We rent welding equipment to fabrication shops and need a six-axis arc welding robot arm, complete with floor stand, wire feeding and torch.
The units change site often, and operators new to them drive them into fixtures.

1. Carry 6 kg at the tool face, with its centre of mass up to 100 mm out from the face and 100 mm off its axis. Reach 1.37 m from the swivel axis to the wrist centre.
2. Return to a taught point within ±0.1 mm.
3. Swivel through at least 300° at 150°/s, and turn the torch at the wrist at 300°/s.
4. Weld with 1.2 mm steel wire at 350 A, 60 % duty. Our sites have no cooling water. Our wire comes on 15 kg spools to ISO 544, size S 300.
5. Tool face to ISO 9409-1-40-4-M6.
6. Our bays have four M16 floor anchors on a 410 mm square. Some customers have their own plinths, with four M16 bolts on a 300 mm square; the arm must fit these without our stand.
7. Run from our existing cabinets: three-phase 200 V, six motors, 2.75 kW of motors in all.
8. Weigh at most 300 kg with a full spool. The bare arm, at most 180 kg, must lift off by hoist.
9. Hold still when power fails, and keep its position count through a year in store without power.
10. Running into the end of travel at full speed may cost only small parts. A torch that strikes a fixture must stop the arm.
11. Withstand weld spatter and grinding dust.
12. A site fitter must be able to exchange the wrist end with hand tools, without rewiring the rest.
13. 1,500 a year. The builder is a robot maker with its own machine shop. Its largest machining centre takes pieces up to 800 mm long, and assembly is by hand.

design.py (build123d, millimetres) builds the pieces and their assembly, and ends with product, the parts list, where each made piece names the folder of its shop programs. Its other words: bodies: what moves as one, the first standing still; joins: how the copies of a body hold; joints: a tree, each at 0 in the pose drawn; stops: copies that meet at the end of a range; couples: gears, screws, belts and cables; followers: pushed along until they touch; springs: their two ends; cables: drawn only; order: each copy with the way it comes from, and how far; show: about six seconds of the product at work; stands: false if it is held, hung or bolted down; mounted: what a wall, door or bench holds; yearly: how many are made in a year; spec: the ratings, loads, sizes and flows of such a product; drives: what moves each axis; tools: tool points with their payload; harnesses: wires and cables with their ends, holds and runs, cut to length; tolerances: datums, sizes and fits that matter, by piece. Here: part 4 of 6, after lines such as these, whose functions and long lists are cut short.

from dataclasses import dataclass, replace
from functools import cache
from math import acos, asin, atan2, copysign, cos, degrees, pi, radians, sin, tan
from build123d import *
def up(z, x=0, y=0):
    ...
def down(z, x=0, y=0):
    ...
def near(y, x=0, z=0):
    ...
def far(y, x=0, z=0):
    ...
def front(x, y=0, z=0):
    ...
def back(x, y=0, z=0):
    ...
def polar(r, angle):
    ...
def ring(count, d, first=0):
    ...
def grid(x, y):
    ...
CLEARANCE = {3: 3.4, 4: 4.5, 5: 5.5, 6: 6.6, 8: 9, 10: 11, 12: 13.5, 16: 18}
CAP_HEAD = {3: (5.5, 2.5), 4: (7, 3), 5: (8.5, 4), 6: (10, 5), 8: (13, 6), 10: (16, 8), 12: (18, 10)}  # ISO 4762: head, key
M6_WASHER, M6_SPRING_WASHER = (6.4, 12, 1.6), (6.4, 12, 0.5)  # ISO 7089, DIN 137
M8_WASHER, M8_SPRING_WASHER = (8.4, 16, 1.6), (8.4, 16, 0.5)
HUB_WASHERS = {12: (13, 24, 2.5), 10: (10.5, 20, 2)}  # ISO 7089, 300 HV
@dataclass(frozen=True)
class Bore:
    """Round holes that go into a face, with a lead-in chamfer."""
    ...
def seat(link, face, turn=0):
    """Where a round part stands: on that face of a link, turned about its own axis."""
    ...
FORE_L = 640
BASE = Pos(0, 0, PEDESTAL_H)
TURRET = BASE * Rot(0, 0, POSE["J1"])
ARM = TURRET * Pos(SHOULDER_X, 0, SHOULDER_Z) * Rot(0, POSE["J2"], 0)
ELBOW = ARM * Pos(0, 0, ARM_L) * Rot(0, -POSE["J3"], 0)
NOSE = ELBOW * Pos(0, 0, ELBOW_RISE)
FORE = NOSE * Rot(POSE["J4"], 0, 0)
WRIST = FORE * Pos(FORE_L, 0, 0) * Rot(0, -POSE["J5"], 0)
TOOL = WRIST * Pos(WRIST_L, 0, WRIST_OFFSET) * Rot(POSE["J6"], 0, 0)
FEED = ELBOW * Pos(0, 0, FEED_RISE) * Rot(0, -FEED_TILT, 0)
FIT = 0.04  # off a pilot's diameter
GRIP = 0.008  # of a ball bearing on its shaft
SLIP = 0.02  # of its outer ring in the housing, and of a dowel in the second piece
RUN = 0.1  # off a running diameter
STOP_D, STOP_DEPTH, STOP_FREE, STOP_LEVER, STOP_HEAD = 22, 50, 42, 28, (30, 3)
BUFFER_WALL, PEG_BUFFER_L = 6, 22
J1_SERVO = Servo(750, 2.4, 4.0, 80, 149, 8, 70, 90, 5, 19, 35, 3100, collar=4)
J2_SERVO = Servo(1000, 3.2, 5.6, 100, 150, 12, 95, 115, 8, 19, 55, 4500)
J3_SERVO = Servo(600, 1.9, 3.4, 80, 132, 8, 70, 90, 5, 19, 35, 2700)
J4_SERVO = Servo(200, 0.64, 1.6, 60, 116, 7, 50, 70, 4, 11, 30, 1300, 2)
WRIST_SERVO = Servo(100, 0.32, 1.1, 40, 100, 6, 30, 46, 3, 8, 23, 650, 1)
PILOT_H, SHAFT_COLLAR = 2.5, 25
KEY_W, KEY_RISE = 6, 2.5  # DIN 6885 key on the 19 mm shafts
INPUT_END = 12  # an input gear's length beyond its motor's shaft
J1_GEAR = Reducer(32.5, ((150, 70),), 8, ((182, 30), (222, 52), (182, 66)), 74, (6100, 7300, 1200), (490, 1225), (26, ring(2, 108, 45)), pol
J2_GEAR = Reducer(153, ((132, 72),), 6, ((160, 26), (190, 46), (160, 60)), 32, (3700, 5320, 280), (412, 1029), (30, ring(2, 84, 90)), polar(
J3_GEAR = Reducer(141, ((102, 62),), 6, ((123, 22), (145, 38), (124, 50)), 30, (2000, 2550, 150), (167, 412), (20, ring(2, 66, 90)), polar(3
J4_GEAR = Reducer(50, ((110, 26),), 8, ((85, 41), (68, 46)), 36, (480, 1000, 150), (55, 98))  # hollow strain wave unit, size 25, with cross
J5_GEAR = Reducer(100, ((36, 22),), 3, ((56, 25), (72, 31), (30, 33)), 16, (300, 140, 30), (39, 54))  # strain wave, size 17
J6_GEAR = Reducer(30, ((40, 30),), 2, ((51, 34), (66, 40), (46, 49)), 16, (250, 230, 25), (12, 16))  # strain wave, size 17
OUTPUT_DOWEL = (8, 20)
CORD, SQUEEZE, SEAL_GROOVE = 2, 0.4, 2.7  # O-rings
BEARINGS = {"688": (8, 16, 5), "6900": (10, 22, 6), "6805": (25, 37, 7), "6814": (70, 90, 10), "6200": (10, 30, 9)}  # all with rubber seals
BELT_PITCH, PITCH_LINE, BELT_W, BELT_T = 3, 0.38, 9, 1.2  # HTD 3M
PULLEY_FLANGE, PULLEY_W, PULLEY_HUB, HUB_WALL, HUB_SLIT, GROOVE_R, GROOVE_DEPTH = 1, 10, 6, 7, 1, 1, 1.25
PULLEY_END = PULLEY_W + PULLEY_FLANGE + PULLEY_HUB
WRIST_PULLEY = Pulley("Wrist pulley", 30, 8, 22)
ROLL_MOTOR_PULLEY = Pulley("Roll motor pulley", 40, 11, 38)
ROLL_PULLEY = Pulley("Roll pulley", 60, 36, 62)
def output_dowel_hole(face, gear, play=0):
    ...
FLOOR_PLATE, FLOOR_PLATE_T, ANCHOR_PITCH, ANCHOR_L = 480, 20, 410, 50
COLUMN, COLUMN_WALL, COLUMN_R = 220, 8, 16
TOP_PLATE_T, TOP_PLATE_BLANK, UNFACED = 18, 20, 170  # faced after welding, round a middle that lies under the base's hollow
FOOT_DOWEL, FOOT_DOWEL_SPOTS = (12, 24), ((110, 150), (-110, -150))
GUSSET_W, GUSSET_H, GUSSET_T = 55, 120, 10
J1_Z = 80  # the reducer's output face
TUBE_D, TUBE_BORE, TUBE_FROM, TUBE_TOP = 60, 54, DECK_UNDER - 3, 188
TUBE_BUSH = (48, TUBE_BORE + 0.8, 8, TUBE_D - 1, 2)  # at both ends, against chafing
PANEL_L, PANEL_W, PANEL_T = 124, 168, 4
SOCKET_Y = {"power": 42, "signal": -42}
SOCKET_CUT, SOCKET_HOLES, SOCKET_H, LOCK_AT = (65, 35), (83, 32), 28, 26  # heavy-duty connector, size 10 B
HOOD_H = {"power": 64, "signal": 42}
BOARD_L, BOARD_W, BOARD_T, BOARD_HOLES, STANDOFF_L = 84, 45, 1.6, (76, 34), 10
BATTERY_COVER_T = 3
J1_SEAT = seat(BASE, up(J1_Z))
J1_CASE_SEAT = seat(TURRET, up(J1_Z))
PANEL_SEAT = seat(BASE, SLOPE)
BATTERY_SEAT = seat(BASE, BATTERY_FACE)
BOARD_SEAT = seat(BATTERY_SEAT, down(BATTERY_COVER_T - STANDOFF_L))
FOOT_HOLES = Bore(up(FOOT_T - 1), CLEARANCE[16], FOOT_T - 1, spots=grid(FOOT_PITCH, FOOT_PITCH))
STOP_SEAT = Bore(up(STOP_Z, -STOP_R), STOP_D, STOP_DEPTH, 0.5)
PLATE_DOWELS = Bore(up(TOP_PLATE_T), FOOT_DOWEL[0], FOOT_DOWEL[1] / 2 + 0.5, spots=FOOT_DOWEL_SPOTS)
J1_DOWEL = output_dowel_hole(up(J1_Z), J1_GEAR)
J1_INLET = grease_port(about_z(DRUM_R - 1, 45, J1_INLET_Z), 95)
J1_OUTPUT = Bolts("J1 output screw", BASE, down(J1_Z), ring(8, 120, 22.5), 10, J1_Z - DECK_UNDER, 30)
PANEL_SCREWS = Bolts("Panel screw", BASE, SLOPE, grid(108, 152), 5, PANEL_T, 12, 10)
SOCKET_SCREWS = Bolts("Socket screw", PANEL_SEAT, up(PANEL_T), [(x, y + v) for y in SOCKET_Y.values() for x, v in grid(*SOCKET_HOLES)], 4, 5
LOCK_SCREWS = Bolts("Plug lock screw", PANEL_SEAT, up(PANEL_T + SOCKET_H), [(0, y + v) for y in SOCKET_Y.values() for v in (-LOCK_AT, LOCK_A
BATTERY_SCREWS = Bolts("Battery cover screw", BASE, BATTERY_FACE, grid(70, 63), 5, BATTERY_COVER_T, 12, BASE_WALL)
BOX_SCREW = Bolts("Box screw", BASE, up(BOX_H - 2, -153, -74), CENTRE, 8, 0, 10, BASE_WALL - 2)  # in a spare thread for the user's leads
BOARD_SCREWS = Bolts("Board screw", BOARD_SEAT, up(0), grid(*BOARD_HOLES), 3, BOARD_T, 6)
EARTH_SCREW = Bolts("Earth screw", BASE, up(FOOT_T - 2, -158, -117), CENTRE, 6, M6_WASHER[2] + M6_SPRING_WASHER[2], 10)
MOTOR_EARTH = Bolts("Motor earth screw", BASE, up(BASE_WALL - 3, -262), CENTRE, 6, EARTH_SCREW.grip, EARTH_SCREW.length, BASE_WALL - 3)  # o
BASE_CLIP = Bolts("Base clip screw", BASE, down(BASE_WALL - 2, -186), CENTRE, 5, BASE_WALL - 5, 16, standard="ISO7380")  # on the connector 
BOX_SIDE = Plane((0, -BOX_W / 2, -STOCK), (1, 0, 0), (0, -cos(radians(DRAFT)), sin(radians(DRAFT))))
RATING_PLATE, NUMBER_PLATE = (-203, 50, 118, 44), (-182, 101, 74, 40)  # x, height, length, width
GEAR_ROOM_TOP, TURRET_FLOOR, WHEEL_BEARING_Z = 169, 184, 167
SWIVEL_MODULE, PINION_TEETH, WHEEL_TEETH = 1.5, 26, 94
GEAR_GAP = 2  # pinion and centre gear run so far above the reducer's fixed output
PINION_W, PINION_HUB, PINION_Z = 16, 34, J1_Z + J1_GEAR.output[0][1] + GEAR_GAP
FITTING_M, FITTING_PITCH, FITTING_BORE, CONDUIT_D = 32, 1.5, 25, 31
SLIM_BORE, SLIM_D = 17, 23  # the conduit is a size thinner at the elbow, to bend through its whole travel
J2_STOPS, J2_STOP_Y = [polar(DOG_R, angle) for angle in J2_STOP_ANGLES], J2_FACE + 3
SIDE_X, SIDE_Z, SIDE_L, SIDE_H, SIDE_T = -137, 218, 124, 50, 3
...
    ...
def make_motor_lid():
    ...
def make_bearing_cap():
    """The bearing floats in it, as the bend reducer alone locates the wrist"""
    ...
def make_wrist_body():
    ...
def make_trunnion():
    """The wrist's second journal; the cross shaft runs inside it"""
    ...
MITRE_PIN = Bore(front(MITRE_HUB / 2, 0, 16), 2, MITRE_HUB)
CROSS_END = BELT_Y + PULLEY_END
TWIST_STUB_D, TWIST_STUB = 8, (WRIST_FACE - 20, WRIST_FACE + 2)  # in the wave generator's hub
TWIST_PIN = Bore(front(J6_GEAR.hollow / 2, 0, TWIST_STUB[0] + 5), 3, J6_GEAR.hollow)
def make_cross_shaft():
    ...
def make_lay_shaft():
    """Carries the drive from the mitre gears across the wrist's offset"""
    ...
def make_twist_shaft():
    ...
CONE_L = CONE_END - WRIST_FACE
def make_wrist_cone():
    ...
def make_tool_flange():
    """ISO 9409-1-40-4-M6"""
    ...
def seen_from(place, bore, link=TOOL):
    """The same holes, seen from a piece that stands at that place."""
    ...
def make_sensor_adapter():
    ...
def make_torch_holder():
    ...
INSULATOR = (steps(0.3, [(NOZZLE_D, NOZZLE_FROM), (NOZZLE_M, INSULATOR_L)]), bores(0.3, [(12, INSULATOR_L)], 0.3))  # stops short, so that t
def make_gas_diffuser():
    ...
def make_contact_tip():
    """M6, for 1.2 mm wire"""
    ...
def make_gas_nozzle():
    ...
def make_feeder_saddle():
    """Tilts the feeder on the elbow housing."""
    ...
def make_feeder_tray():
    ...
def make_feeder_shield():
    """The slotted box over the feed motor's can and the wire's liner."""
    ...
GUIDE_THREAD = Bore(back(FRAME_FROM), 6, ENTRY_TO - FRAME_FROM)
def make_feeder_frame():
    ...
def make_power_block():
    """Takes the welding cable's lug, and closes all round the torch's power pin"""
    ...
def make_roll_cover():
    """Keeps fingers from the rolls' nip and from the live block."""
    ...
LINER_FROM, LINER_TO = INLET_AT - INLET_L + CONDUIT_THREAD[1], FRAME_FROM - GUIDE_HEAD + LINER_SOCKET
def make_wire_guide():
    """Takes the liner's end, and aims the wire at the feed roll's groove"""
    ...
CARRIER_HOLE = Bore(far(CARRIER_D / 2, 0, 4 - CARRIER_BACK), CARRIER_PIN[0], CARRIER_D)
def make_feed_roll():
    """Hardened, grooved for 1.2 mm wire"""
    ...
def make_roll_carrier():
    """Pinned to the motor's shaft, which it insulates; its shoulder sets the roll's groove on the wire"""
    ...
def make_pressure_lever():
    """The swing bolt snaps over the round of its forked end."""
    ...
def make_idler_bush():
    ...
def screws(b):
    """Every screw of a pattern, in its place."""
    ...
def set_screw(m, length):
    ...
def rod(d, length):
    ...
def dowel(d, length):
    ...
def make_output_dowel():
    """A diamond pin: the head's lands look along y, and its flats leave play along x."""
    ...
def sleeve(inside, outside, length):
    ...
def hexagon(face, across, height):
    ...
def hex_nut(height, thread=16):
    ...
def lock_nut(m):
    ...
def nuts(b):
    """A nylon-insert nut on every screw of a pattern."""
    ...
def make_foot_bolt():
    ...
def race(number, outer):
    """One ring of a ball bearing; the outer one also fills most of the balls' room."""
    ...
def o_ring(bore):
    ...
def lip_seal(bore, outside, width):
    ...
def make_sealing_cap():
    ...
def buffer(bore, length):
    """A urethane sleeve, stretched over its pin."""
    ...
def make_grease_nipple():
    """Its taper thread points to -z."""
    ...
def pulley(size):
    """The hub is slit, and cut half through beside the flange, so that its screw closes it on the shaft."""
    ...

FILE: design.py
def belt(first, second, centres):
    with BuildPart() as band:
        for grow, mode in ((BELT_T, Mode.ADD), (0, Mode.SUBTRACT)):
            a, b = first.r + grow, second.r + grow
            lean = 90 - degrees(asin((a - b) / centres))
            with BuildSketch():
                with BuildLine():
                    rear = ThreePointArc(polar(a, lean), (-a, 0), polar(a, -lean))
                    ahead = ThreePointArc(*[Vector(polar(b, angle)) + Vector(centres, 0) for angle in (-lean, 0, lean)])
                    Line(rear @ 1, ahead @ 0)
                    Line(ahead @ 1, rear @ 0)
                make_face()
            extrude(amount=BELT_W, dir=(0, 0, 1), mode=mode)
    return band.part


def make_mitre_gear():
    """The cone's apex is the origin."""
    r, c = MITRE_TEETH / 2, cos(radians(45))
    on_back_cone = [(rho * c, r - (rho - r / c) * c, half / c) for rho, half in flank(1, MITRE_TEETH / c, 0.2)]
    toe = 1 - MITRE_FACE * c / r
    with BuildPart() as gear:
        loft([toothed(up(z), MITRE_TEETH, [(radius * z / height, half) for radius, height, half in on_back_cone]) for z in (5.5, 12.5)], ruled=True)
        turned([(toe * (r - 1.5), toe * (r + 1.5)), (toe * (r + 1), toe * (r - 1)), (r + 1, r - 1), (r - 1.5, r + 1.5)], mode=Mode.INTERSECT)
        turned(steps(r + 1, [(MITRE_HUB, MITRE_BACK)], 0.3))
        cut(Bore(up(MITRE_BACK), MITRE_BORE, MITRE_BACK), MITRE_PIN)
    return gear.part


# ---------------------------------------------------------------- Servo motors: the flange is z = 0 and the shaft points to +z
def servo_section(s, z):
    """Square, with the corners relieved for the screws."""
    with BuildSketch(up(z)) as section:
        RectangleRounded(s.frame, s.frame, s.frame / 10)
        with Locations(*ring(4, s.circle + 2 * s.m, 45)):
            Circle(CAP_HEAD[s.m][0] / 2 + s.m + 1, mode=Mode.SUBTRACT)
    return section.sketch


def servo_socket(s, at, length, width):
    x, _, z = at
    extrude(rounded(front(x, 0, z), width, length, 1), 0.3 * s.frame - x)


@cache
def servo_stator(s):
    with BuildPart() as stator:
        extrude(rounded(up(0), s.frame, s.frame, s.frame / 16), -s.flange)
        extrude(servo_section(s, -s.flange), s.brake_at + s.flange)
        turned(steps(-1, [(s.pilot - FIT, PILOT_H)], 0.3))
        cut(Bore(up(PILOT_H), s.shaft + RUN, s.length), Bore(up(-s.flange - 4), s.frame / 2 + 1, -s.brake_at - s.flange - 10))
        cut(Bore(up(0), CLEARANCE[s.m], s.flange, spots=s.holes))
        if s.collar:
            cut(Bore(up(PILOT_H), SHAFT_COLLAR + 1, PILOT_H + 0.5))
    return stator.part


@cache
def servo_brake(s):
    with BuildPart() as brake:
        extrude(servo_section(s, s.brake_at), s.encoder_at - s.brake_at)
        servo_socket(s, s.power_socket, s.frame / 4, 0.3 * s.frame)
        cut(Bore(up(0), s.shaft + 1, s.length), Bore(up(s.brake_at), 0.7 * s.frame, 6))
    return brake.part


@cache
def servo_encoder(s):
    with BuildPart() as encoder:
        turned(steps(-s.length, [(0.8 * s.frame, s.encoder_at)], 2))
        servo_socket(s, s.signal_socket, s.frame / 5, 0.3 * s.frame)
        cut(Bore(up(s.encoder_at), 0.55 * s.frame, 14))
    return encoder.part


@cache
def servo_rotor(s):
    """Shaft, magnets, brake disc and code disc."""
    d = s.shaft - 0.02
    with BuildPart() as rotor:
        turned(steps(s.encoder_at - 9, [(s.frame / 2, s.encoder_at - 8), (d, s.brake_at - 5), (0.7 * s.frame - 2, s.brake_at - 2), (d, s.brake_at + 6.2), (s.frame / 2, -s.flange - 4.2), (d, s.shaft_l)], 0.3))
        if s.collar:
            turned(steps(0, [(SHAFT_COLLAR, s.collar)], 0.3))
        if s.keyed:
            with Locations((0, 0, 6)):
                Box(s.shaft / 2 + KEY_RISE, KEY_W - 0.02, s.shaft_l - 9, align=(Align.MIN, Align.CENTER, Align.MIN))
            tap(replace(J2_INPUT, face=up(s.shaft_l)))
    return rotor.part


# ---------------------------------------------------------------- Reducers: the output face is z = 0 and the input lies toward +z
def spigot_seal(gear):
    """Bore and place of the O-ring on a case's spigot; its groove stretches it a little."""
    return gear.spigot[0] - 2 * CORD, gear.spigot[1] - 6


def face_seal(gear):
    return gear.output[0][0] - 10, CORD / 2 - SQUEEZE


def gear_case(gear, fixing, sealed=False):
    d, end = gear.output[-1]
    last = gear.spigot[1]
    inside = [(d + 2 * RUN, last)] if end >= last else [(d + 2 * RUN, end + 0.5), (gear.hollow, last)]
    with BuildPart() as case:
        turned(steps(gear.case_from, [(size - FIT, z) for size, z in gear.case]), bores(gear.case_from, inside, 0))
        if sealed:
            seal_groove(gear.spigot[0], spigot_seal(gear)[1])
        drill(fixing)
    return case.part


def gear_output(gear, fixing, solid_to=0, sealed=False):
    end = gear.output[-1][1]
    with BuildPart() as output:
        turned(steps(0, [(d - FIT, z) for d, z in gear.output]))
        cut(Bore(up(end), gear.hollow, end - solid_to))
        if solid_to:
            cut(Bore(down(0), OUTPUT_PILOT, 3, 0.3))
        if sealed:
            cut(Bore(up(end), gear.cranks[0], end, spots=gear.cranks[1]), output_dowel_hole(up(OUTPUT_DOWEL[1] / 2 + 0.5), gear, SLIP))
            bore = face_seal(gear)[0]
            turned(steps(0, [(bore + 5.2, CORD - SQUEEZE)], 0), bores(0, [(bore - 0.2, CORD - SQUEEZE)], 0), Mode.SUBTRACT)
        tap(fixing)
    return output.part


def make_roll_case():
    """The circular spline, which is also the inner ring of the crossed rollers."""
    with BuildPart() as case:
        turned(steps(J4_GEAR.case_from, [(size - FIT, z) for size, z in J4_GEAR.case]), bores(J4_GEAR.case_from, [(J4_GEAR.hollow, J4_GEAR.spigot[1])], 0))
        tap(J4_CASE.on(J4_CASE_SEAT))
    return case.part


def make_roll_output():
    """The outer ring, with the flexspline's brim."""
    inside = [(J4_GEAR.hollow, J4_GEAR.case_from - 0.5), (J4_GEAR.flange[0] + 2 * RUN, J4_GEAR.output[-1][1])]
    with BuildPart() as output:
        turned(steps(-3, [(ROOT_PILOT.d - FIT, 0), *J4_GEAR.output]), bores(-3, inside))
        drill(J4_OUTPUT.on(J4_SEAT))
        tap(GUARD_TUBE_SCREWS)
    return output.part


def make_centre_gear():
    top = J1_GEAR.output[0][1] + GEAR_GAP
    with BuildPart() as gear:
        spur(SWIVEL_MODULE, WHEEL_TEETH, top, top + 14, 180 / WHEEL_TEETH)
        turned(steps(10, [(J1_GEAR.hollow - RUN, top + 1)]))
        bore, _, width = BEARINGS["6814"]
        turned(steps(top + 13, [(bore + 5, WHEEL_BEARING_Z - J1_Z), (bore + GRIP, WHEEL_BEARING_Z - J1_Z + width)], 0.3))
        cut(Bore(up(top + 30), TUBE_D + 2, top + 30))
    return gear.part


def input_gear(gear, s):
    """Keyed to the motor's shaft, and drawn from the motor's flange."""
    with BuildPart() as pinion:
        turned(steps(4, [(gear.hollow - RUN, s.shaft_l + INPUT_END)]))
        cut(Bore(down(4), s.shaft, s.shaft_l - 4, 0.5), Bore(down(s.shaft_l), CLEARANCE[J2_INPUT.m], INPUT_END))
        keyway(s.shaft / 2, 4, s.shaft_l)
    return pinion.part


ROLL_PULLEY_AT = J4_X - ROLL_BELT_X - PULLEY_W


def make_roll_wave_generator():
    end = ROLL_PULLEY_AT + PULLEY_END
    with BuildPart() as generator:
        turned(steps(2, [(J4_GEAR.hollow - RUN, J4_GEAR.spigot[1] + 4), (ROLL_PULLEY.bore - 0.02, end)], 0.3), bores(2, [(29, end)]))
    return generator.part


def make_bend_wave_generator():
    with BuildPart() as generator:
        turned(steps(9.2, [(J5_GEAR.hollow - RUN, BELT_Y - PULLEY_FLANGE - J5_Y), (WRIST_PULLEY.bore - 0.02, CROSS_END - J5_Y)], 0.3))
    return generator.part


def make_twist_wave_generator():
    """Its hub is pinned to the twist shaft."""
    with BuildPart() as generator:
        turned(steps(TWIST_STUB[0], [(J6_GEAR.hollow - RUN, J6_X - 11.2)], 0.3))
        cut(Bore(down(TWIST_STUB[0]), TWIST_STUB_D, TWIST_STUB[1] - TWIST_STUB[0] + 1, 0.3), TWIST_PIN)
    return generator.part


# ---------------------------------------------------------------- Connectors and cable holds
CLIPS = {"Base clip": (20, 27), "Turret clip": (20, 56), "Lower tunnel clip": (CONDUIT_D, ARM_PARTING - 2 - CONDUIT_Y), "Upper tunnel clip": (SLIM_D, ARM_PARTING - 2 - CONDUIT_Y),
         "Elbow clip": (10, CASE_HALF - CASE_WALL), "Forearm clip": (10, LID_Z), "Weld clip": (14, WELD_Z - TRAY_TOP)}  # bore, height
CLIP_THREAD = 14
ELBOW_REACH, ELBOW_BEND, ELBOW_TAIL = 20, 30, 18
ELBOW_OUTLET = Pos(ELBOW_BEND, 0, ELBOW_REACH) * Rot(0, 45, 0) * Pos(-ELBOW_BEND, 0, ELBOW_TAIL)
SIDE_PLUG_REACH = 62


@cache
def clip(name):
    """A cushioned clamp on a tapped foot; the bundle runs along x."""
    bore, height = CLIPS[name]
    with BuildPart() as part:
        extrude(rounded(up(0), 12, 12, 3), height - bore / 2 + 1)
        with Locations(front(0, 0, height)):
            Cylinder(bore / 2 + 2.5, 12)
            Cylinder(bore / 2, 12, mode=Mode.SUBTRACT)
        cut(Bore(down(0), 5, CLIP_THREAD))
    return part.part


def make_conduit_gland():
    with BuildPart() as gland:
        turned(steps(-12, [(FITTING_M, 0), (42, 20)], 1), bores(-12, [(FITTING_BORE, 4), (CONDUIT_D, 20)], 1))
    return gland.part


def make_conduit_elbow():
    """Its outlet leans toward +x; it is aimed on a swivel over its thread, and drawn as one piece"""
    outlet = Plane(ELBOW_OUTLET)
    with BuildPart() as elbow:
        with BuildLine(Plane.XZ) as path:
            stem = Line((0, 0), (0, ELBOW_REACH))
            JernArc(stem @ 1, stem % 1, ELBOW_BEND, -45)
        with BuildSketch():
            Circle(18)
            Circle(SLIM_BORE / 2 + 1.5, mode=Mode.SUBTRACT)
        sweep(path=path.line)
        turned(steps(-12, [(FITTING_M, 0), (45, 9)], 1), bores(-12, [(FITTING_BORE, 9)], 0))
        hexagon(outlet.offset(-ELBOW_TAIL - 1), 41, ELBOW_TAIL + 1)
        cut(Bore(outlet, SLIM_D, ELBOW_TAIL - 2, 1), Bore(outlet, SLIM_BORE + 2, ELBOW_TAIL + 1))
    return elbow.part


HOOD_LOCK = replace(LOCK_SCREWS, face=up(0), spots=[(0, -LOCK_AT), (0, LOCK_AT)])
SOCKET_LOCK = replace(HOOD_LOCK, face=up(SOCKET_H))


CODING = {"power": 18, "signal": -18}  # a rib in each hood and its groove in the insert; neither plug enters the other socket, nor its own turned round


def panel_socket(use):
    with BuildPart() as housing:
        extrude(rounded(up(0), 12, 2 * LOCK_AT + 11, 4), SOCKET_H)
        extrude(rounded(up(0), 93, 43, 4), SOCKET_SCREWS.grip)
        extrude(rounded(up(0), 73, 43, 5), SOCKET_H)
        extrude(rounded(up(SOCKET_H), 62, 32, 3), 10)
        skim(up(SOCKET_H, CODING[use], 16), 6.4, 8.4, 10)
        extrude(rounded(up(0), 62, 32, 3), -PANEL_T - 2)
        cut(Bore(up(SOCKET_SCREWS.grip), CLEARANCE[4], SOCKET_SCREWS.grip, spots=grid(*SOCKET_HOLES)))
        tap(SOCKET_LOCK)
    return housing.part

def hood(use):
    """Side entry, toward -x."""
    height = HOOD_H[use]
    with BuildPart() as shell:
        extrude(rounded(up(0), 73, 43, 5), height)
        fillet(shell.edges().group_by(Axis.Z)[-1], 4)
        extrude(rounded(up(0), 12, 2 * LOCK_AT + 11, 4), HOOD_LOCK.grip)
        drill(HOOD_LOCK)
        skim(up(0), 62, 32, 10, 3)
        extrude(rounded(up(0, CODING[use], 16), 6, 8), 10)
        hexagon(back(-36, 0, height - 20), 30, 10)
        with Locations(back(-46, 0, height - 20)):
            Cone(15, 12, 18, align=LOW)
    return shell.part


def round_socket(thread, inside, nose):
    """A round panel socket: its thread goes into the wall, and its plug onto the nose."""
    with BuildPart() as part:
        turned(steps(-inside, [(thread, 0), (max(thread, nose) + 4, 3), (nose, 12)]))
    return part.part


def angled_plug(nose, size, reach):
    """Its cable leaves toward +x."""
    with BuildPart() as part:
        extrude(rounded(up(4), size, size, size / 6), size)
        fillet(part.edges().group_by(Axis.Z)[-1], size / 8)
        with Locations(front(size / 2 - 1, 0, 4 + size / 2)):
            Cone(0.36 * size, 0.26 * size, reach - size / 2 + 1, align=LOW)
        cut(Bore(down(4), nose, 9))
    return part.part


@cache
def bush(bore, shank, length, collar, collar_t):
    """Its collar lies on z = 0, and its shank points to -z."""
    with BuildPart() as part:
        turned(steps(-length, [(shank, 0), (collar, collar_t)], 0.3), bores(-length, [(bore, collar_t)], 0.3))
    return part.part


def lead_holes(face, depth):
    return [Bore(face, d, depth, 0.5, [(x, 0)]) for d, x in LEADS.values()]


def make_lead_bush():
    """Split: it is folded round the leads, and pushed in with them."""
    shank, length, collar, collar_t = LEAD_BUSH
    with BuildPart() as part:
        turned(steps(-length, [(shank, 0), (collar, collar_t)], 0.3))
        cut(*lead_holes(up(collar_t), length + collar_t))
    return part.part


def make_grommet():
    """Split: it is folded round the leads, and the cover slides down over it."""
    with BuildPart() as grommet:
        extrude(drop_slot(up(0), DROP_HOLE.d), COVER_T)
        extrude(drop_slot(up(COVER_T), DROP_HOLE.d + 5), 2)
        extrude(rounded(up(-2, 0, -1), DROP_HOLE.d + 5, DROP_HOLE.d + 3, 10), 2)
        cut(*lead_holes(up(COVER_T + 2), COVER_T + 4))
    return grommet.part


# ---------------------------------------------------------------- Welding equipment
def make_wire_reel():
    r = REEL_D / 2
    with BuildPart() as reel:
        turned([(50, 0), (52, 3), (r - 22, 3), (r - 20, 0), (r, 0), (r, 7), (r - 26, 7), (r - 26, REEL_W - 7), (r, REEL_W - 7), (r, REEL_W), (r - 20, REEL_W), (r - 22, REEL_W - 3), (52, REEL_W - 3), (50, REEL_W)],
               bores(0, [(REEL_BORE, REEL_W)], 1))
        cut(Bore(down(0, DRIVE_PIN_R), DRIVE_PIN + 1, 20))
    return reel.part


def make_reel_hub():
    foot = DISC_T + LINING_T
    with BuildPart() as hub:
        turned(steps(foot, [(DISC_D, REEL_AT), (HUB_D, HUB_END)]), bores(foot, [(SPINDLE_D + RUN, HUB_WEB[0]), (CLEARANCE[8], HUB_WEB[1]), (SPINDLE_D, HUB_END)]))
        with Locations(up(REEL_AT, DRIVE_PIN_R)):
            Cylinder(DRIVE_PIN / 2, 14, align=LOW)
    return hub.part


def make_hub_nut():
    with BuildPart() as nut:
        turned(steps(0, [(84, 4), (72, HUB_NUT_H)], 1), bores(0, [(HUB_D, HUB_NUT_H)], 0))
        cut(Bore(up(HUB_NUT_H), 14, HUB_NUT_H - 4, spots=ring(8, 78)))
    return nut.part


def make_bend_guard():
    """The wire conduit is clamped in it by a collet."""
    m, length = CONDUIT_THREAD
    with BuildPart() as guard:
        turned([(m / 2, -length), (m / 2, 0), (10, 0), (10, 14), (9, 15), (7, BEND_GUARD_L)], bores(-length, [(4, 4), (WIRE_CONDUIT_D, BEND_GUARD_L)], 0))
    return guard.part


INLET_MOUTH = Pos(-INLET_BEND_R, 0, 0) * Rot(0, -INLET_BEND, 0) * Pos(INLET_BEND_R, 0, 0)


def make_inlet_bend():
    """The wire conduit is clamped in it by a collet; it is aimed on a swivel over its thread, and drawn as one piece"""
    m, length = CONDUIT_THREAD
    with BuildPart() as bend:
        with BuildSketch():
            Circle(10)
            Circle(1.5, mode=Mode.SUBTRACT)
        revolve(axis=Axis((-INLET_BEND_R, 0, 0), (0, -1, 0)), revolution_arc=INLET_BEND)
        turned(steps(-length, [(m, 0)]), bores(-length, [(3, 0)], 0))
        cut(Bore(Plane(INLET_MOUTH), WIRE_CONDUIT_D, 14))
    return bend.part


def make_collision_sensor():
    body, end, r = SENSOR_END - ADAPTER_T, HOLDER_X - ADAPTER_T, ADAPTER_D / 2
    with BuildPart() as sensor:
        turned([(7.9, -4), (7.9, 0), (r - 1, 0), (r, 1), (r, body - 6), (r - 1, body - 5), (r, body - 4), (r, body - 1), (r - 6, body + 2), (8, body + 4), (8, end - 14), (r - 2, end - 2), (r - 2, end),
                (HOLDER_PILOT.d / 2 - FIT, end), (HOLDER_PILOT.d / 2 - FIT, end + 3.5)])
        fixing = SENSOR_SCREWS.on(SENSOR_SEAT)
        cut(fixing.holes(), fixing.seats(end))
        tap(replace(HOLDER_SCREWS.on(SENSOR_SEAT), through=7.5))
        for pin in (ADAPTER_PIN, HOLDER_PIN):
            cut(seen_from(SENSOR_SEAT, replace(pin, face=pin.face.offset(pin.depth), d=pin.d + SLIP)))
    return sensor.part


TORCH_TOP = 44


def make_torch_body():
    with BuildPart() as body:
        turned([(15, TORCH_TOP), (19, 72), (23, 76), (23, CLAMP_FROM), (SHANK_D / 2 - FIT, CLAMP_FROM), (SHANK_D / 2 - FIT, CLAMP_TO), (BODY_THREAD / 2, CLAMP_TO), (BODY_THREAD / 2, BODY_END)])
        extrude(rounded(up(106), 32, 34, 4, (16, 0)), 62)
        mouth = Bore(up(BODY_END), NECK_PILOT[0], NECK_PILOT[1] + 1, 0.5)
        cut(mouth, Bore(mouth.face.offset(-mouth.depth), NECK_D, BODY_END - NECK_FROM + 1 - mouth.depth, 0.8), Bore(up(BODY_END), NECK_BORE, BODY_END))
        skim(up(BODY_END - NECK_KEY[1] - 1, NECK_D / 2), 7, NECK_KEY[0] + SLIP, NECK_KEY[1] + 1)
        cut(Bore(up(CLAMP_FROM, TORCH_Z - TORCH_PIN.face.origin.Z), TORCH_PIN.d + SLIP, 5))
    return body.part


def neck_tube(start, outside, inside):
    with BuildPart() as tube:
        with BuildLine(Plane.XZ) as path:
            stem = Line((0, start), (0, NECK_BEND_AT))
            bend = JernArc(stem @ 1, stem % 1, NECK_BEND_R, -NECK_BEND)
            PolarLine(bend @ 1, NECK_TAIL, direction=bend % 1)
        with BuildSketch(up(start)):
            Circle(outside / 2)
            Circle(inside / 2, mode=Mode.SUBTRACT)
        sweep(path=path.line)
    return tube.part


NECK_SHOULDER = BODY_END + NECK_FLANGE[1]


def make_torch_neck():
    """The live inner tube, with the flange that takes the current from the body."""
    with BuildPart() as conductor:
        turned(steps(NECK_FROM, [(NECK_D - FIT, BODY_END - NECK_PILOT[1]), (NECK_PILOT[0] - FIT, BODY_END), (NECK_FLANGE[0], NECK_SHOULDER)]), bores(NECK_FROM, [(NECK_BORE, NECK_SHOULDER)], 0))
        extrude(rounded(up(BODY_END - NECK_KEY[1], NECK_D / 2), 6, NECK_KEY[0]), NECK_KEY[1])
        seal_groove(NECK_D, NECK_SEAL_AT)
        add(neck_tube(NECK_SHOULDER, CONDUCTOR_D, NECK_BORE))
        cut(Bore(Plane(TORCH_SEAT.inverse() * NECK_END), *NECK_SOCKET))
    return conductor.part


def make_neck_jacket():
    """A dead outer tube over a glass-silicone sleeve."""
    return neck_tube(NECK_SHOULDER, NECK_D, CONDUCTOR_D)


def make_neck_nut():
    """A union nut with a brass core in an insulating grip."""
    with BuildPart() as nut:
        turned([(23.5, CLAMP_TO + 1), (24, CLAMP_TO + 1.5), (24, CLAMP_TO + 14), (17, NUT_END)], bores(CLAMP_TO + 1, [(BODY_THREAD, NECK_SHOULDER), (NECK_D + 0.2, NUT_END)], 0))
    return nut.part


def make_neck_collar():
    """Keeps the nut on the neck."""
    with BuildPart() as collar:
        turned(steps(NUT_END + 0.5, [(34, NUT_END + COLLAR_T)], 1), bores(NUT_END + 0.5, [(NECK_D, NUT_END + COLLAR_T)], 0))
    return collar.part


def make_nozzle_insulator():
    with BuildPart() as insulator:
        turned(*INSULATOR)
    return insulator.part


def make_torch_plug():
    """The feeder end of the torch cable, with its stiff sleeve; the power pin's nose reaches to the rolls."""
    with BuildPart() as tail:
        turned(steps(-2, [(33, 92), (PLUG_SLEEVE, 205), (40, 222)], 2))
    with BuildPart() as plug_body:
        turned([(2, PIN_NOSE), (5, POWER_FROM), *steps(POWER_FROM, [(PIN_D - FIT, POWER_TO), (28, POWER_TO + 16), (36, PLUG_KNEE + 4)], 1)])
        cut(Bore(up(PLUG_KNEE), 3, PLUG_KNEE))
        add(tail.part.moved(PLUG_SEAT.inverse() * PLUG_TAIL))
    return plug_body.part


def make_cable_tie():
    with BuildPart() as tie:
        turned(steps(0, [(PLUG_SLEEVE + 3, TIE_W)], 0), bores(0, [(PLUG_SLEEVE, TIE_W)], 0))
        extrude(rounded(up(-1, 0, -PLUG_SLEEVE / 2 - 3.5), 8, 6, 1), TIE_W + 2)
    return tie.part


def make_torch_ferrule():
    with BuildPart() as ferrule:
        turned(steps(222, [(36, 238), (34, 241), (36, 256), (34, 259), (36, PLUG_END)]))
    return ferrule.part


FEED_CAN_Z, FEED_CAN_END = -FRAME_Y[1] - 27, -180


def make_feed_motor():
    face = -FRAME_Y[1]
    with BuildPart() as motor:
        extrude(rounded(up(face), 56, 56, 10), -40)
        with Locations(back(-20, 0, FEED_CAN_Z)):
            Cylinder(25, -FEED_CAN_END - 20, align=LOW)
        turned(steps(face - 1, [(SHAFT_HOLE.d - FIT, face + 4)], 0.3))
        cut(Bore(up(0), FEED_SHAFT_D + RUN, -face + 30))
        tap(FEED_MOTOR.on(ROLL_SEAT))
    return motor.part


def make_feed_shaft():
    with BuildPart() as shaft:
        turned(steps(-FRAME_Y[1] - 29.8, [(FEED_SHAFT_D - 0.02, -ROLL_W / 2)], 0.3))
        cut(CARRIER_HOLE)
    return shaft.part


VALVE_H, VALVE_Y, COIL_H = 24, 7, 26


def make_gas_valve():
    with BuildPart() as valve:
        extrude(rounded(up(0), 44, 12, 3), VALVE_SCREWS.grip)
        extrude(rounded(up(0, 0, VALVE_Y), 24, 26, 2), VALVE_H)
        drill(VALVE_SCREWS)
    return valve.part


def make_valve_coil():
    with BuildPart() as coil:
        turned(steps(VALVE_H, [(12, VALVE_H + 6), (22, VALVE_H + COIL_H)], 1.5))
    return coil.part


# ---------------------------------------------------------------- Places of the small parts
J1_WHEEL_SEAT = J1_CASE_SEAT
WRIST_PULLEY_SEATS = [*[place * Pos(0, 0, BELT_Y + PULLEY_W - CHEEK) * Rot(180, 0, 0) for place in (J5_MOTOR_SEAT, J6_MOTOR_SEAT)],
                      J5_CASE_SEAT * Pos(0, 0, BELT_Y - J5_Y), CROSS_SEAT * Pos(0, 0, BELT_Y)]
ROLL_PULLEY_SEAT = J4_CASE_SEAT * Pos(0, 0, ROLL_PULLEY_AT)
ROLL_MOTOR_PULLEY_SEAT = J4_MOTOR_SEAT * Pos(0, 0, ROLL_BELT_X + PULLEY_W - CASE_FRONT + HAT_DEPTH) * Rot(180, 0, 90)
SMALL_BEARING_SEATS = [TRUNNION_SEAT * Pos(0, 0, z) for z in CROSS_BEARINGS] + [TWIST_SEAT * Pos(0, 0, TWIST_BEARING)]
LAY_BEARING_SEATS = [LAY_SEAT * Pos(0, 0, z) for z in LAY_BEARINGS]
IDLER_BEARING_SEAT = IDLER_SEAT * Pos(0, 0, -BEARINGS["6200"][2] / 2)
CLIP_SEATS = {"Base clip": seat(BASE, BASE_CLIP.face) * Rot(180, 0, 0), "Turret clip": seat(SERVICE_SEAT, TURRET_CLIP.face, -70) * Rot(180, 0, 0),
              "Elbow clip": seat(NOSE, ELBOW_CLIP.face) * Rot(180, 0, 0), "Forearm clip": LID_SEAT * Rot(180, 0, 0), "Weld clip": seat(FEED, WELD_CLIP.face, 90) * Rot(180, 0, 0)}
STOP_SEATS = [seat(BASE, STOP_SEAT.face), *[seat(TURRET, J2_STOP_SEATS.face) * Pos(*spot) for spot in J2_STOPS]]
OUTPUT_DOWEL_SEATS = [seat(link, bore.face) * Pos(x, y, -OUTPUT_DOWEL[1] / 2) * Rot(0, 0, degrees(atan2(y, x)))
                      for link, bore in zip((BASE, ARM, ARM), (J1_DOWEL, *HUB_DOWELS)) for x, y in bore.spots]
GREASE_SEATS = [seat(link, port[0].face.offset(-1)) for link, port in ((BASE, J1_INLET), (TURRET, J1_OUTLET), (ELBOW, J3_INLET))]
REEL_SEAT = SPINDLE_SEAT * Pos(0, 0, REEL_AT)
BRAKE_SPRING_AT = HUB_WEB[1] + M8_WASHER[2]
BEND_GUARD_SEAT, INLET_BEND_SEAT = GUIDE_SEAT * Pos(0, 0, GUIDE_H), INLET_SEAT * Pos(0, 0, INLET_L) * Rot(0, 0, -90)
TUNNEL_CLIP_SEATS = [seat(ARM, near(ARM_PARTING - 2, x, z), 90) for x, z in TUNNEL_CLIPS]
GLAND_SEAT = seat(TURRET, PORT_THREAD.face)
LEAD_BUSH_SEAT, GROMMET_SEAT = seat(TURRET, LEAD_HOLE.face, 40), seat(NOSE, DROP_HOLE.face.offset(-COVER_T))
ELBOW_FITTING_SEAT = seat(ELBOW, INLET_THREAD.face, -70)
SOCKET_SEATS = {use: PANEL_SEAT * Pos(0, y, PANEL_T) for use, y in SOCKET_Y.items()}
SIDE_SOCKET_SEAT = seat(TURRET, SIDE_HOLE.face.offset(SIDE_T))
SENSOR_SOCKET_SEAT = seat(ELBOW, SENSOR_THREAD.face)
ANCHORS = [Pos(x, y, 0) for x, y in grid(ANCHOR_PITCH, ANCHOR_PITCH)]  # resin anchors, which go on 125 into the floor
FEET = [BASE * Pos(x, y, 0) for x, y in FOOT_HOLES.spots]
WASHER_T, NUT_H, THIN_NUT_H, LOCK_NUT_H = 3, 14.8, 8, 5


def pinned(link, bore, length, out):
    """A dowel in each of those holes, standing so far out of the face."""
    return [seat(link, bore.face) * Pos(x, y, out - length) * dowel(bore.d, length) for x, y in bore.spots]


def cross_pin(place, bore, length):
    """A coiled spring pin, as it sits in its hole."""
    return [seat(place, bore.face) * Pos(x, y, -(length + bore.depth) / 2) * sleeve(bore.d / 2, bore.d + 0.04, length) for x, y in bore.spots]


def hub_washers(b):
    size = HUB_WASHERS[b.m]
    return [seat(b.link, b.face) * Pos(x, y, b.grip - size[2]) * sleeve(*size) for x, y in b.spots]


def gear_seal(place, seal, gear):
    bore, z = seal(gear)
    return place * Pos(0, 0, z) * o_ring(bore)


if __name__ == "__main__":
    gusset, loom_bracket, side_cover, motor_plate = make_gusset(), make_loom_bracket(), make_side_cover(), make_motor_plate()
    mitre_gear, sealing_cap, stop_pin, cable_tie = make_mitre_gear(), make_sealing_cap(), make_stop_pin(), make_cable_tie()
    stop_block, foot_bolt, output_dowel, m16_washer = make_stop_block(), make_foot_bolt(), make_output_dowel(), sleeve(17, 30, WASHER_T)
    assembly = Compound(children=[
        make_floor_plate(),  # Floor plate-1
        Pos(0, 0, FLOOR_PLATE_T) * make_column(),  # Column-1
        BASE * Pos(0, 0, -TOP_PLATE_T) * make_top_plate(),  # Top plate-1
        *[BASE * Rot(0, 0, a) * far(-GUSSET_T / 2, COLUMN / 2, -TOP_PLATE_T).location * gusset for a in range(0, 360, 90)],  # Gusset
        *[place * Pos(0, 0, ANCHOR_L) * rod(16, ANCHOR_L) for place in ANCHORS],  # Anchor stud
        *[place * Pos(0, 0, FLOOR_PLATE_T) * m16_washer for place in ANCHORS],  # Anchor washer
        *[place * Pos(0, 0, FLOOR_PLATE_T + WASHER_T) * hex_nut(NUT_H) for place in ANCHORS],  # Anchor nut
        *[place * Pos(0, 0, FOOT_HOLES.depth) * m16_washer for place in FEET],  # Foot washer
        *[place * Pos(0, 0, FOOT_HOLES.depth + WASHER_T) * foot_bolt for place in FEET],  # Foot bolt
        *[place * Pos(0, 0, -TOP_PLATE_T - NUT_H) * hex_nut(NUT_H) for place in FEET],  # Foot nut
        *pinned(BASE * Pos(0, 0, -TOP_PLATE_T), PLATE_DOWELS, FOOT_DOWEL[1], FOOT_DOWEL[1] / 2),  # Foot dowel

        BASE * make_base(),  # Base-1
        BASE * make_centre_tube(),  # Centre tube-1
        *[seat(BASE, face) * bush(*TUBE_BUSH) for face in (down(TUBE_FROM), up(TUBE_TOP))],  # Tube bush
        seat(BASE, BOX_SIDE) * Pos(*RATING_PLATE[:2]) * make_rating_plate(),  # Rating plate-1
        seat(BASE, BOX_SIDE) * Pos(*NUMBER_PLATE[:2]) * make_number_plate(),  # Number plate-1
        PANEL_SEAT * make_connector_panel(),  # Connector panel-1
        SOCKET_SEATS["power"] * panel_socket("power"),  # Power socket-1
        SOCKET_SEATS["signal"] * panel_socket("signal"),  # Signal socket-1
        SOCKET_SEATS["power"] * Pos(0, 0, SOCKET_H) * hood("power"),  # Power plug-1
        SOCKET_SEATS["signal"] * Pos(0, 0, SOCKET_H) * hood("signal"),  # Signal plug-1
        BATTERY_SEAT * make_battery_cover(),  # Battery cover-1
        *[seat(BATTERY_SEAT, down(BATTERY_COVER_T, x, y)) * sleeve(3, STANDOFF_HOLES.d, STANDOFF_L) for x, y in STANDOFF_HOLES.spots],  # Standoff
        BOARD_SEAT * make_battery_board(),  # Battery board-1
        *[place * stop_pin for place in STOP_SEATS],  # Stop pin
        *[place * buffer(STOP_D, STOP_FREE) for place in STOP_SEATS],  # Stop buffer
        *[place * set_screw(10, 10) for place in GREASE_SEATS],  # Grease plug
        *[place * output_dowel for place in OUTPUT_DOWEL_SEATS],  # Output dowel
        CLIP_SEATS["Base clip"] * clip("Base clip"),  # Base clip-1
        *[seat(BASE, b.face) * sleeve(*M6_WASHER) for b in (EARTH_SCREW, MOTOR_EARTH)],  # Earth washer
        *[seat(BASE, b.face.offset(M6_WASHER[2])) * sleeve(*M6_SPRING_WASHER) for b in (EARTH_SCREW, MOTOR_EARTH)],  # Earth spring washer
        *screws(J1_OUTPUT),  # J1 output screw
        *screws(PANEL_SCREWS),  # Panel screw
        *screws(SOCKET_SCREWS),  # Socket screw
        *screws(LOCK_SCREWS),  # Plug lock screw
        *screws(BOARD_SCREWS),  # Board screw
        *screws(BATTERY_SCREWS),  # Battery cover screw
        *screws(BOX_SCREW),  # Box screw
        *screws(EARTH_SCREW),  # Earth screw
        *screws(MOTOR_EARTH),  # Motor earth screw
        *screws(BASE_CLIP),  # Base clip screw

        J1_SEAT * gear_output(J1_GEAR, J1_OUTPUT.on(J1_SEAT), sealed=True),  # J1 reducer output-1
        J1_CASE_SEAT * gear_case(J1_GEAR, J1_CASE.on(J1_CASE_SEAT), sealed=True),  # J1 reducer case-1
        J1_WHEEL_SEAT * make_centre_gear(),  # J1 centre gear-1
        TURRET * Pos(0, 0, WHEEL_BEARING_Z) * race("6814", True),  # Wheel outer ring-1
        TURRET * Pos(0, 0, WHEEL_BEARING_Z) * race("6814", False),  # Wheel inner ring-1
        gear_seal(J1_SEAT, face_seal, J1_GEAR),  # J1 output O-ring-1
        gear_seal(J1_CASE_SEAT, spigot_seal, J1_GEAR),  # J1 case O-ring-1
        seat(TURRET, J1_SEAL.face.offset(-J1_SEAL.depth)) * lip_seal(TUBE_D, J1_SEAL.d, J1_SEAL.depth),  # J1 lip seal-1
        J1_MOTOR_SEAT * servo_stator(J1_SERVO),  # J1 stator-1
        J1_MOTOR_SEAT * servo_brake(J1_SERVO),  # J1 brake-1
        J1_MOTOR_SEAT * servo_encoder(J1_SERVO),  # J1 encoder-1
        J1_MOTOR_SEAT * servo_rotor(J1_SERVO),  # J1 rotor-1
        PINION_SEAT * make_swivel_pinion(),  # Swivel pinion-1
        PINION_SEAT * PINION_SCREW.face.location * set_screw(PINION_SCREW.d, PINION_HUB / 2 - J1_SERVO.shaft / 2 - KEY_RISE),  # Pinion set screw-1
        *screws(J1_CASE),  # J1 case screw
        *screws(J1_MOTOR),  # J1 motor screw

        TURRET * make_turret(),  # Turret-1
        HOOD_SEAT * make_motor_hood(),  # Motor hood-1
        SIDE_SEAT * make_side_plate(),  # Side plate-1
        SIDE_SOCKET_SEAT * round_socket(20, 12, 23),  # Feeder socket-1
        SIDE_SOCKET_SEAT * Pos(0, 0, -SIDE_T - LOCK_NUT_H) * hex_nut(LOCK_NUT_H, 20),  # Socket nut-1
        SIDE_SOCKET_SEAT * angled_plug(23, 40, SIDE_PLUG_REACH),  # Feeder plug-1
        seat(TURRET, POST_SCREW.face) * Pos(*POST_SPOTS[0]) * make_transport_post(),  # Transport post-1
        LEAD_BUSH_SEAT * make_lead_bush(),  # Lead bush-1
        GLAND_SEAT * make_conduit_gland(),  # Conduit gland-1
        CLIP_SEATS["Turret clip"] * clip("Turret clip"),  # Turret clip-1
        SERVICE_SEAT * make_service_cover(),  # Service cover-1
        *screws(HOOD_SCREWS),  # Hood screw
        *screws(SIDE_SCREWS),  # Side plate screw
        *screws(POST_SCREW),  # Post screw
        *screws(TURRET_CLIP),  # Turret clip screw
        *screws(SERVICE_SCREWS),  # Service cover screw

        *screws(NECK_SCREW),  # Neck boss screw
        *screws(J2_GREASE),  # J2 grease plug

        MAST_SEAT * make_reel_mast(),  # Reel mast-1
        SPINDLE_SEAT * make_reel_spindle(),  # Reel spindle-1
        SPINDLE_SEAT * make_brake_disc(),  # Brake disc-1
        SPINDLE_SEAT * Pos(0, 0, DISC_T) * sleeve(DISC_D - 40, DISC_D, LINING_T),  # Brake lining-1
        SPINDLE_SEAT * make_reel_hub(),  # Reel hub-1
        REEL_SEAT * make_wire_reel(),  # Wire reel-1
        REEL_SEAT * Pos(0, 0, REEL_W) * make_hub_nut(),  # Hub nut-1
        SPINDLE_SEAT * Pos(0, 0, SPINDLE_END - BRAKE_STUD.length + BRAKE_STUD_L) * rod(BRAKE_STUD.m, BRAKE_STUD_L),  # Brake stud-1
        *[SPINDLE_SEAT * Pos(0, 0, z) * sleeve(*M8_WASHER) for z in (HUB_WEB[1], BRAKE_SPRING_AT + BRAKE_SPRING[4])],  # Brake washer
        SPINDLE_SEAT * Pos(0, 0, BRAKE_SPRING_AT) * make_brake_spring(),  # Brake spring-1
        SPINDLE_SEAT * Pos(0, 0, BRAKE_SPRING_AT + BRAKE_SPRING[4] + M8_WASHER[2]) * lock_nut(BRAKE_STUD.m),  # Brake nut-1
        BEND_GUARD_SEAT * make_bend_guard(),  # Bend guard-1
        GUARD_SEAT * make_reel_guard(),  # Reel guard-1
        EYELET_SEAT * bush(*EYELET),  # Wire eyelet-1
        GUIDE_SEAT * make_conduit_post(),  # Conduit post-1
        GUIDE_SEAT * Pos(0, 0, -MAST_T - THIN_NUT_H) * hex_nut(THIN_NUT_H),  # Guide nut-1
        *screws(MAST_SCREWS),  # Mast screw
        *screws(SPINDLE_SCREWS),  # Spindle screw
        *screws(GUARD_SCREWS),  # Guard screw

        J2_CASE_SEAT * gear_case(J2_GEAR, J2_CASE.on(J2_CASE_SEAT), sealed=True),  # J2 reducer case-1
        J2_SEAT * gear_output(J2_GEAR, J2_OUTPUT.on(J2_SEAT), sealed=True),  # J2 reducer output-1
        J2_MOTOR_SEAT * input_gear(J2_GEAR, J2_SERVO),  # J2 input gear-1
        gear_seal(J2_SEAT, face_seal, J2_GEAR),  # J2 output O-ring-1
        gear_seal(J2_CASE_SEAT, spigot_seal, J2_GEAR),  # J2 case O-ring-1
        J2_MOTOR_SEAT * servo_stator(J2_SERVO),  # J2 stator-1
        J2_MOTOR_SEAT * servo_brake(J2_SERVO),  # J2 brake-1
        J2_MOTOR_SEAT * servo_encoder(J2_SERVO),  # J2 encoder-1
        J2_MOTOR_SEAT * servo_rotor(J2_SERVO),  # J2 rotor-1
        *screws(J2_CASE),  # J2 case screw
        *screws(J2_MOTOR),  # J2 motor screw
        *screws(J2_INPUT),  # J2 input screw

        ARM * make_upper_arm(),  # Upper arm-1
        *[ARM * Pos(0, 0, z) * loom_bracket for z in LOOM_Z],  # Loom bracket
        TUNNEL_CLIP_SEATS[0] * clip("Lower tunnel clip"),  # Lower tunnel clip-1
        TUNNEL_CLIP_SEATS[1] * clip("Upper tunnel clip"),  # Upper tunnel clip-1
        *[seat(ARM, far(ARM_INNER, x, z)) * buffer(PEG_D, PEG_BUFFER_L) for x, z in PEGS],  # Peg buffer
        *hub_washers(J2_OUTPUT),  # J2 output washer
        *hub_washers(J3_OUTPUT),  # J3 output washer
        *screws(J2_OUTPUT),  # J2 output screw
        *screws(J3_OUTPUT),  # J3 output screw
        *screws(SHOULDER_PLUGS),  # Shoulder plug
        *screws(ELBOW_PLUGS),  # Elbow plug
        *screws(LOW_HUB_SCREW),  # Shoulder hub screw
        *screws(TOP_HUB_SCREW),  # Elbow hub screw
        *screws(TUNNEL_SCREWS),  # Tunnel clip screw
        *screws(LOOM_SCREWS),  # Loom bracket screw

        J3_CASE_SEAT * gear_case(J3_GEAR, J3_CASE.on(J3_CASE_SEAT), sealed=True),  # J3 reducer case-1
        J3_SEAT * gear_output(J3_GEAR, J3_OUTPUT.on(J3_SEAT), sealed=True),  # J3 reducer output-1
        J3_MOTOR_SEAT * input_gear(J3_GEAR, J3_SERVO),  # J3 input gear-1
        gear_seal(J3_SEAT, face_seal, J3_GEAR),  # J3 output O-ring-1
        gear_seal(J3_CASE_SEAT, spigot_seal, J3_GEAR),  # J3 case O-ring-1
        J3_MOTOR_SEAT * servo_stator(J3_SERVO),  # J3 stator-1
        J3_MOTOR_SEAT * servo_brake(J3_SERVO),  # J3 brake-1
        J3_MOTOR_SEAT * servo_encoder(J3_SERVO),  # J3 encoder-1
        J3_MOTOR_SEAT * servo_rotor(J3_SERVO),  # J3 rotor-1
        *screws(J3_CASE),  # J3 case screw
        *screws(J3_MOTOR),  # J3 motor screw
        *screws(J3_INPUT),  # J3 input screw

        ELBOW * make_elbow_housing(),  # Elbow housing-1
        NOSE * make_elbow_nose(),  # Elbow nose-1
        REAR_COVER_SEAT * make_rear_cover(),  # Rear cover-1
        GROMMET_SEAT * make_grommet(),  # Grommet-1
        *[place * stop_block for place in BLOCK_SEATS],  # Stop block
        ELBOW_FITTING_SEAT * make_conduit_elbow(),  # Conduit elbow-1
        SENSOR_SOCKET_SEAT * round_socket(16, 9, 12),  # Sensor socket-1
        SENSOR_SOCKET_SEAT * angled_plug(12, 16, 44),  # Sensor plug-1
        CLIP_SEATS["Elbow clip"] * clip("Elbow clip"),  # Elbow clip-1
        *[seat(NOSE, front(CASE_FRONT - 6, y, z)) * dowel(4, 12) for y, z in DOWELS],  # Nose dowel
        *screws(NOSE_SCREWS),  # Nose screw
        *screws(REAR_SCREWS),  # Rear cover screw
        *screws(LOW_BLOCK),  # Lower block screw
        *screws(HIGH_BLOCK),  # Upper block screw
        *screws(CASE_SCREW),  # Elbow side screw
        *screws(ELBOW_CLIP),  # Elbow clip screw

        J4_CASE_SEAT * make_roll_case(),  # J4 reducer case-1
        J4_SEAT * make_roll_output(),  # J4 reducer output-1
        J4_CASE_SEAT * make_roll_wave_generator(),  # J4 wave generator-1
        J4_SEAT * make_guard_tube(),  # Guard tube-1
        HAT_SEAT * make_roll_motor_bracket(),  # Roll motor bracket-1
        J4_MOTOR_SEAT * servo_stator(J4_SERVO),  # J4 stator-1
        J4_MOTOR_SEAT * servo_brake(J4_SERVO),  # J4 brake-1
        J4_MOTOR_SEAT * servo_encoder(J4_SERVO),  # J4 encoder-1
        J4_MOTOR_SEAT * servo_rotor(J4_SERVO),  # J4 rotor-1
        ROLL_PULLEY_SEAT * pulley(ROLL_PULLEY),  # Roll pulley-1
        ROLL_MOTOR_PULLEY_SEAT * pulley(ROLL_MOTOR_PULLEY),  # Roll motor pulley-1
        *screws(ROLL_PULLEY.screw(ROLL_PULLEY_SEAT)),  # Roll pulley screw
        *screws(ROLL_MOTOR_PULLEY.screw(ROLL_MOTOR_PULLEY_SEAT)),  # Roll motor pulley screw
        seat(NOSE, front(ROLL_BELT_X + 0.5)) * belt(ROLL_PULLEY, ROLL_MOTOR_PULLEY, ROLL_CENTRES),  # Roll belt-1
        *screws(J4_CASE),  # J4 case screw
        *screws(J4_OUTPUT),  # J4 output screw
        *screws(J4_MOTOR),  # J4 motor screw
        *nuts(J4_MOTOR),  # J4 motor nut
        *screws(HAT_SCREWS),  # J4 bracket screw
        *screws(GUARD_TUBE_SCREWS),  # Guard tube screw

        FORE * make_forearm(),  # Forearm-1
        *[seat(FORE, b.face) * side_cover for b in (NEAR_COVER, FAR_COVER)],  # Side cover
        LID_SEAT * make_forearm_lid(),  # Forearm lid-1
        ROOF_SEAT * make_motor_lid(),  # Motor lid-1
        CLIP_SEATS["Forearm clip"] * clip("Forearm clip"),  # Forearm clip-1
        *[place * motor_plate for place in (J5_MOTOR_SEAT, J6_MOTOR_SEAT)],  # Motor plate
        *[place * servo_stator(WRIST_SERVO) for place in (J5_MOTOR_SEAT, J6_MOTOR_SEAT)],  # Wrist stator
        *[place * servo_brake(WRIST_SERVO) for place in (J5_MOTOR_SEAT, J6_MOTOR_SEAT)],  # Wrist brake
        *[place * servo_encoder(WRIST_SERVO) for place in (J5_MOTOR_SEAT, J6_MOTOR_SEAT)],  # Wrist encoder
        *[place * servo_rotor(WRIST_SERVO) for place in (J5_MOTOR_SEAT, J6_MOTOR_SEAT)],  # Wrist rotor
        *[place * pulley(WRIST_PULLEY) for place in WRIST_PULLEY_SEATS],  # Wrist pulley
        *[screws(WRIST_PULLEY.screw(place))[0] for place in WRIST_PULLEY_SEATS],  # Wrist pulley screw
        seat(FORE, far(BELT_Y + 0.5, J5_MOTOR_X)) * belt(WRIST_PULLEY, WRIST_PULLEY, FORE_L - J5_MOTOR_X),  # Bend belt-1
        seat(FORE, near(-BELT_Y - 0.5, J6_MOTOR_X)) * belt(WRIST_PULLEY, WRIST_PULLEY, FORE_L - J6_MOTOR_X),  # Twist belt-1
        J5_CASE_SEAT * gear_case(J5_GEAR, J5_CASE.on(J5_CASE_SEAT)),  # J5 reducer case-1
        J5_SEAT * gear_output(J5_GEAR, J5_OUTPUT.on(J5_SEAT), 9),  # J5 reducer output-1
        J5_CASE_SEAT * make_bend_wave_generator(),  # J5 wave generator-1
        CAP_SEAT * make_bearing_cap(),  # Bearing cap-1
        TRUNNION_SEAT * Pos(0, 0, TRUNNION_BEARING) * race("6805", True),  # Trunnion outer ring-1
        TRUNNION_SEAT * Pos(0, 0, TRUNNION_BEARING) * race("6805", False),  # Trunnion inner ring-1
        *screws(J5_CASE),  # J5 case screw
        *screws(CAP_SCREWS),  # Bearing cap screw
        *screws(J5_PLATE),  # J5 plate screw
        *screws(J6_PLATE),  # J6 plate screw
        *screws(J5_MOTOR),  # J5 motor screw
        *screws(J6_MOTOR),  # J6 motor screw
        *screws(NEAR_COVER),  # Near cover screw
        *screws(FAR_COVER),  # Far cover screw
        *screws(LID_SCREWS),  # Lid screw
        *screws(ROOF_SCREWS),  # Motor lid screw
        *screws(FORE_CLIP),  # Forearm clip screw

        WRIST * make_wrist_body(),  # Wrist body-1
        TRUNNION_SEAT * make_trunnion(),  # Trunnion-1
        CROSS_SEAT * make_cross_shaft(),  # Cross shaft-1
        LAY_SEAT * make_lay_shaft(),  # Lay shaft-1
        TWIST_SEAT * make_twist_shaft(),  # Twist shaft-1
        *[place * mitre_gear for place in (CROSS_SEAT, LAY_SEAT)],  # Mitre gear
        *[cross_pin(place, MITRE_PIN, 14)[0] for place in (CROSS_SEAT, LAY_SEAT)],  # Mitre pin
        *cross_pin(TWIST_SEAT, TWIST_PIN, 14),  # Twist pin
        TRUNNION_SEAT * Pos(0, 0, CROSS_SEAL_AT + CROSS_SEAL[2]) * Rot(180, 0, 0) * lip_seal(*CROSS_SEAL),  # Cross shaft seal-1
        TRUNNION_SEAT * Pos(0, 0, TRUNNION_RING_AT) * o_ring(MITRE_ROOM.d - 2 * CORD),  # Trunnion O-ring-1
        gear_seal(J6_CASE_SEAT, spigot_seal, J6_GEAR),  # J6 case O-ring-1
        seat(WRIST, WRIST_INLET.face) * make_grease_nipple(),  # Grease nipple-1
        *[place * race("688", True) for place in SMALL_BEARING_SEATS],  # Shaft outer ring
        *[place * race("688", False) for place in SMALL_BEARING_SEATS],  # Shaft inner ring
        *[place * race("6900", True) for place in LAY_BEARING_SEATS],  # Lay outer ring
        *[place * race("6900", False) for place in LAY_BEARING_SEATS],  # Lay inner ring
        *[seat(WRIST, b.face.offset(CAP_T - b.depth)) * sealing_cap for b in (LAY_CAP, SIGHT_CAP)],  # Sealing cap
        J6_CASE_SEAT * gear_case(J6_GEAR, J6_CASE.on(J6_CASE_SEAT), sealed=True),  # J6 reducer case-1
        J6_SEAT * gear_output(J6_GEAR, J6_OUTPUT.on(J6_SEAT), 11),  # J6 reducer output-1
        TWIST_SEAT * make_twist_wave_generator(),  # J6 wave generator-1
        CONE_SEAT * make_wrist_cone(),  # Wrist cone-1
        CONE_SEAT * Pos(0, 0, CONE_L - 1) * Rot(180, 0, 0) * lip_seal(SEAL_TRACK, 52, 7),  # J6 lip seal-1
        FLANGE_SEAT * make_tool_flange(),  # Tool flange-1
        *screws(J5_OUTPUT),  # J5 output screw
        *screws(TRUNNION_SCREWS),  # Trunnion screw
        *screws(J6_CASE),  # J6 case screw
        *screws(CONE_SCREWS),  # Cone screw
        *screws(J6_OUTPUT),  # J6 output screw
        seat(WRIST, WRIST_PLUG.face) * set_screw(WRIST_PLUG.m, WRIST_PLUG.length),  # Wrist grease plug

        seat(FLANGE_SEAT, FLANGE_DOWEL.face.offset(-6)) * dowel(6, 12),  # Flange dowel-1
        FLANGE_SEAT * make_sensor_adapter(),  # Sensor adapter-1
        SENSOR_SEAT * make_collision_sensor(),  # Collision sensor-1
        HOLDER_SEAT * make_torch_holder(),  # Torch holder-1
        TORCH_SEAT * make_torch_body(),  # Torch body-1
        *[pinned(TOOL, pin, SMALL_DOWEL[1], SMALL_DOWEL[1] / 2)[0] for pin in (ADAPTER_PIN, HOLDER_PIN)],  # Tool dowel
        *pinned(TOOL, TORCH_PIN, SMALL_DOWEL[1], SMALL_DOWEL[1] - TORCH_PIN.depth - 4),  # Torch dowel
        TORCH_SEAT * make_torch_neck(),  # Torch neck-1
        TORCH_SEAT * make_neck_jacket(),  # Neck jacket-1
        TORCH_SEAT * make_neck_nut(),  # Neck nut-1
        TORCH_SEAT * make_neck_collar(),  # Neck collar-1
        TORCH_SEAT * Pos(0, 0, NECK_SEAL_AT) * o_ring(NECK_D - 2 * CORD),  # Neck O-ring-1
        NECK_END * make_gas_diffuser(),  # Gas diffuser-1
        NECK_END * make_nozzle_insulator(),  # Nozzle insulator-1
        NECK_END * Pos(0, 0, DIFFUSER_END) * make_contact_tip(),  # Contact tip-1
        NECK_END * make_gas_nozzle(),  # Gas nozzle-1
        *screws(ADAPTER_SCREWS),  # Adapter screw
        *screws(SENSOR_SCREWS),  # Sensor screw
        *screws(HOLDER_SCREWS),  # Holder screw
        *screws(CLAMP_SCREW),  # Clamp screw

        SADDLE_SEAT * make_feeder_saddle(),  # Feeder saddle-1
        FEED * make_feeder_tray(),  # Feeder tray-1
        FEED * make_feeder_shield(),  # Feeder shield-1
        FEED * make_power_block(),  # Power block-1
        FEED * make_roll_cover(),  # Roll cover-1
        seat(FEED, front(LINER_FROM)) * sleeve(*LINER, LINER_TO - LINER_FROM),  # Wire liner-1
        FEED * make_feeder_frame(),  # Feeder frame-1
        seat(FEED, GUIDE_THREAD.face) * make_wire_guide(),  # Wire guide-1
        ROLL_SEAT * make_feed_motor(),  # Feed motor-1
        ROLL_SEAT * make_feed_shaft(),  # Feed shaft-1
        ROLL_SEAT * make_roll_carrier(),  # Roll carrier-1
        *cross_pin(ROLL_SEAT, CARRIER_HOLE, CARRIER_PIN[1]),  # Carrier pin
        ROLL_SEAT * make_feed_roll(),  # Feed roll-1
        FEED * make_pressure_lever(),  # Pressure lever-1
        IDLER_SEAT * make_idler_bush(),  # Idler bush-1
        IDLER_BEARING_SEAT * race("6200", True),  # Idler outer ring-1
        IDLER_BEARING_SEAT * race("6200", False),  # Idler inner ring-1
        IDLER_BEARING_SEAT * Pos(0, 0, BEARINGS["6200"][2]) * sleeve(*M6_WASHER),  # Idler washer-1
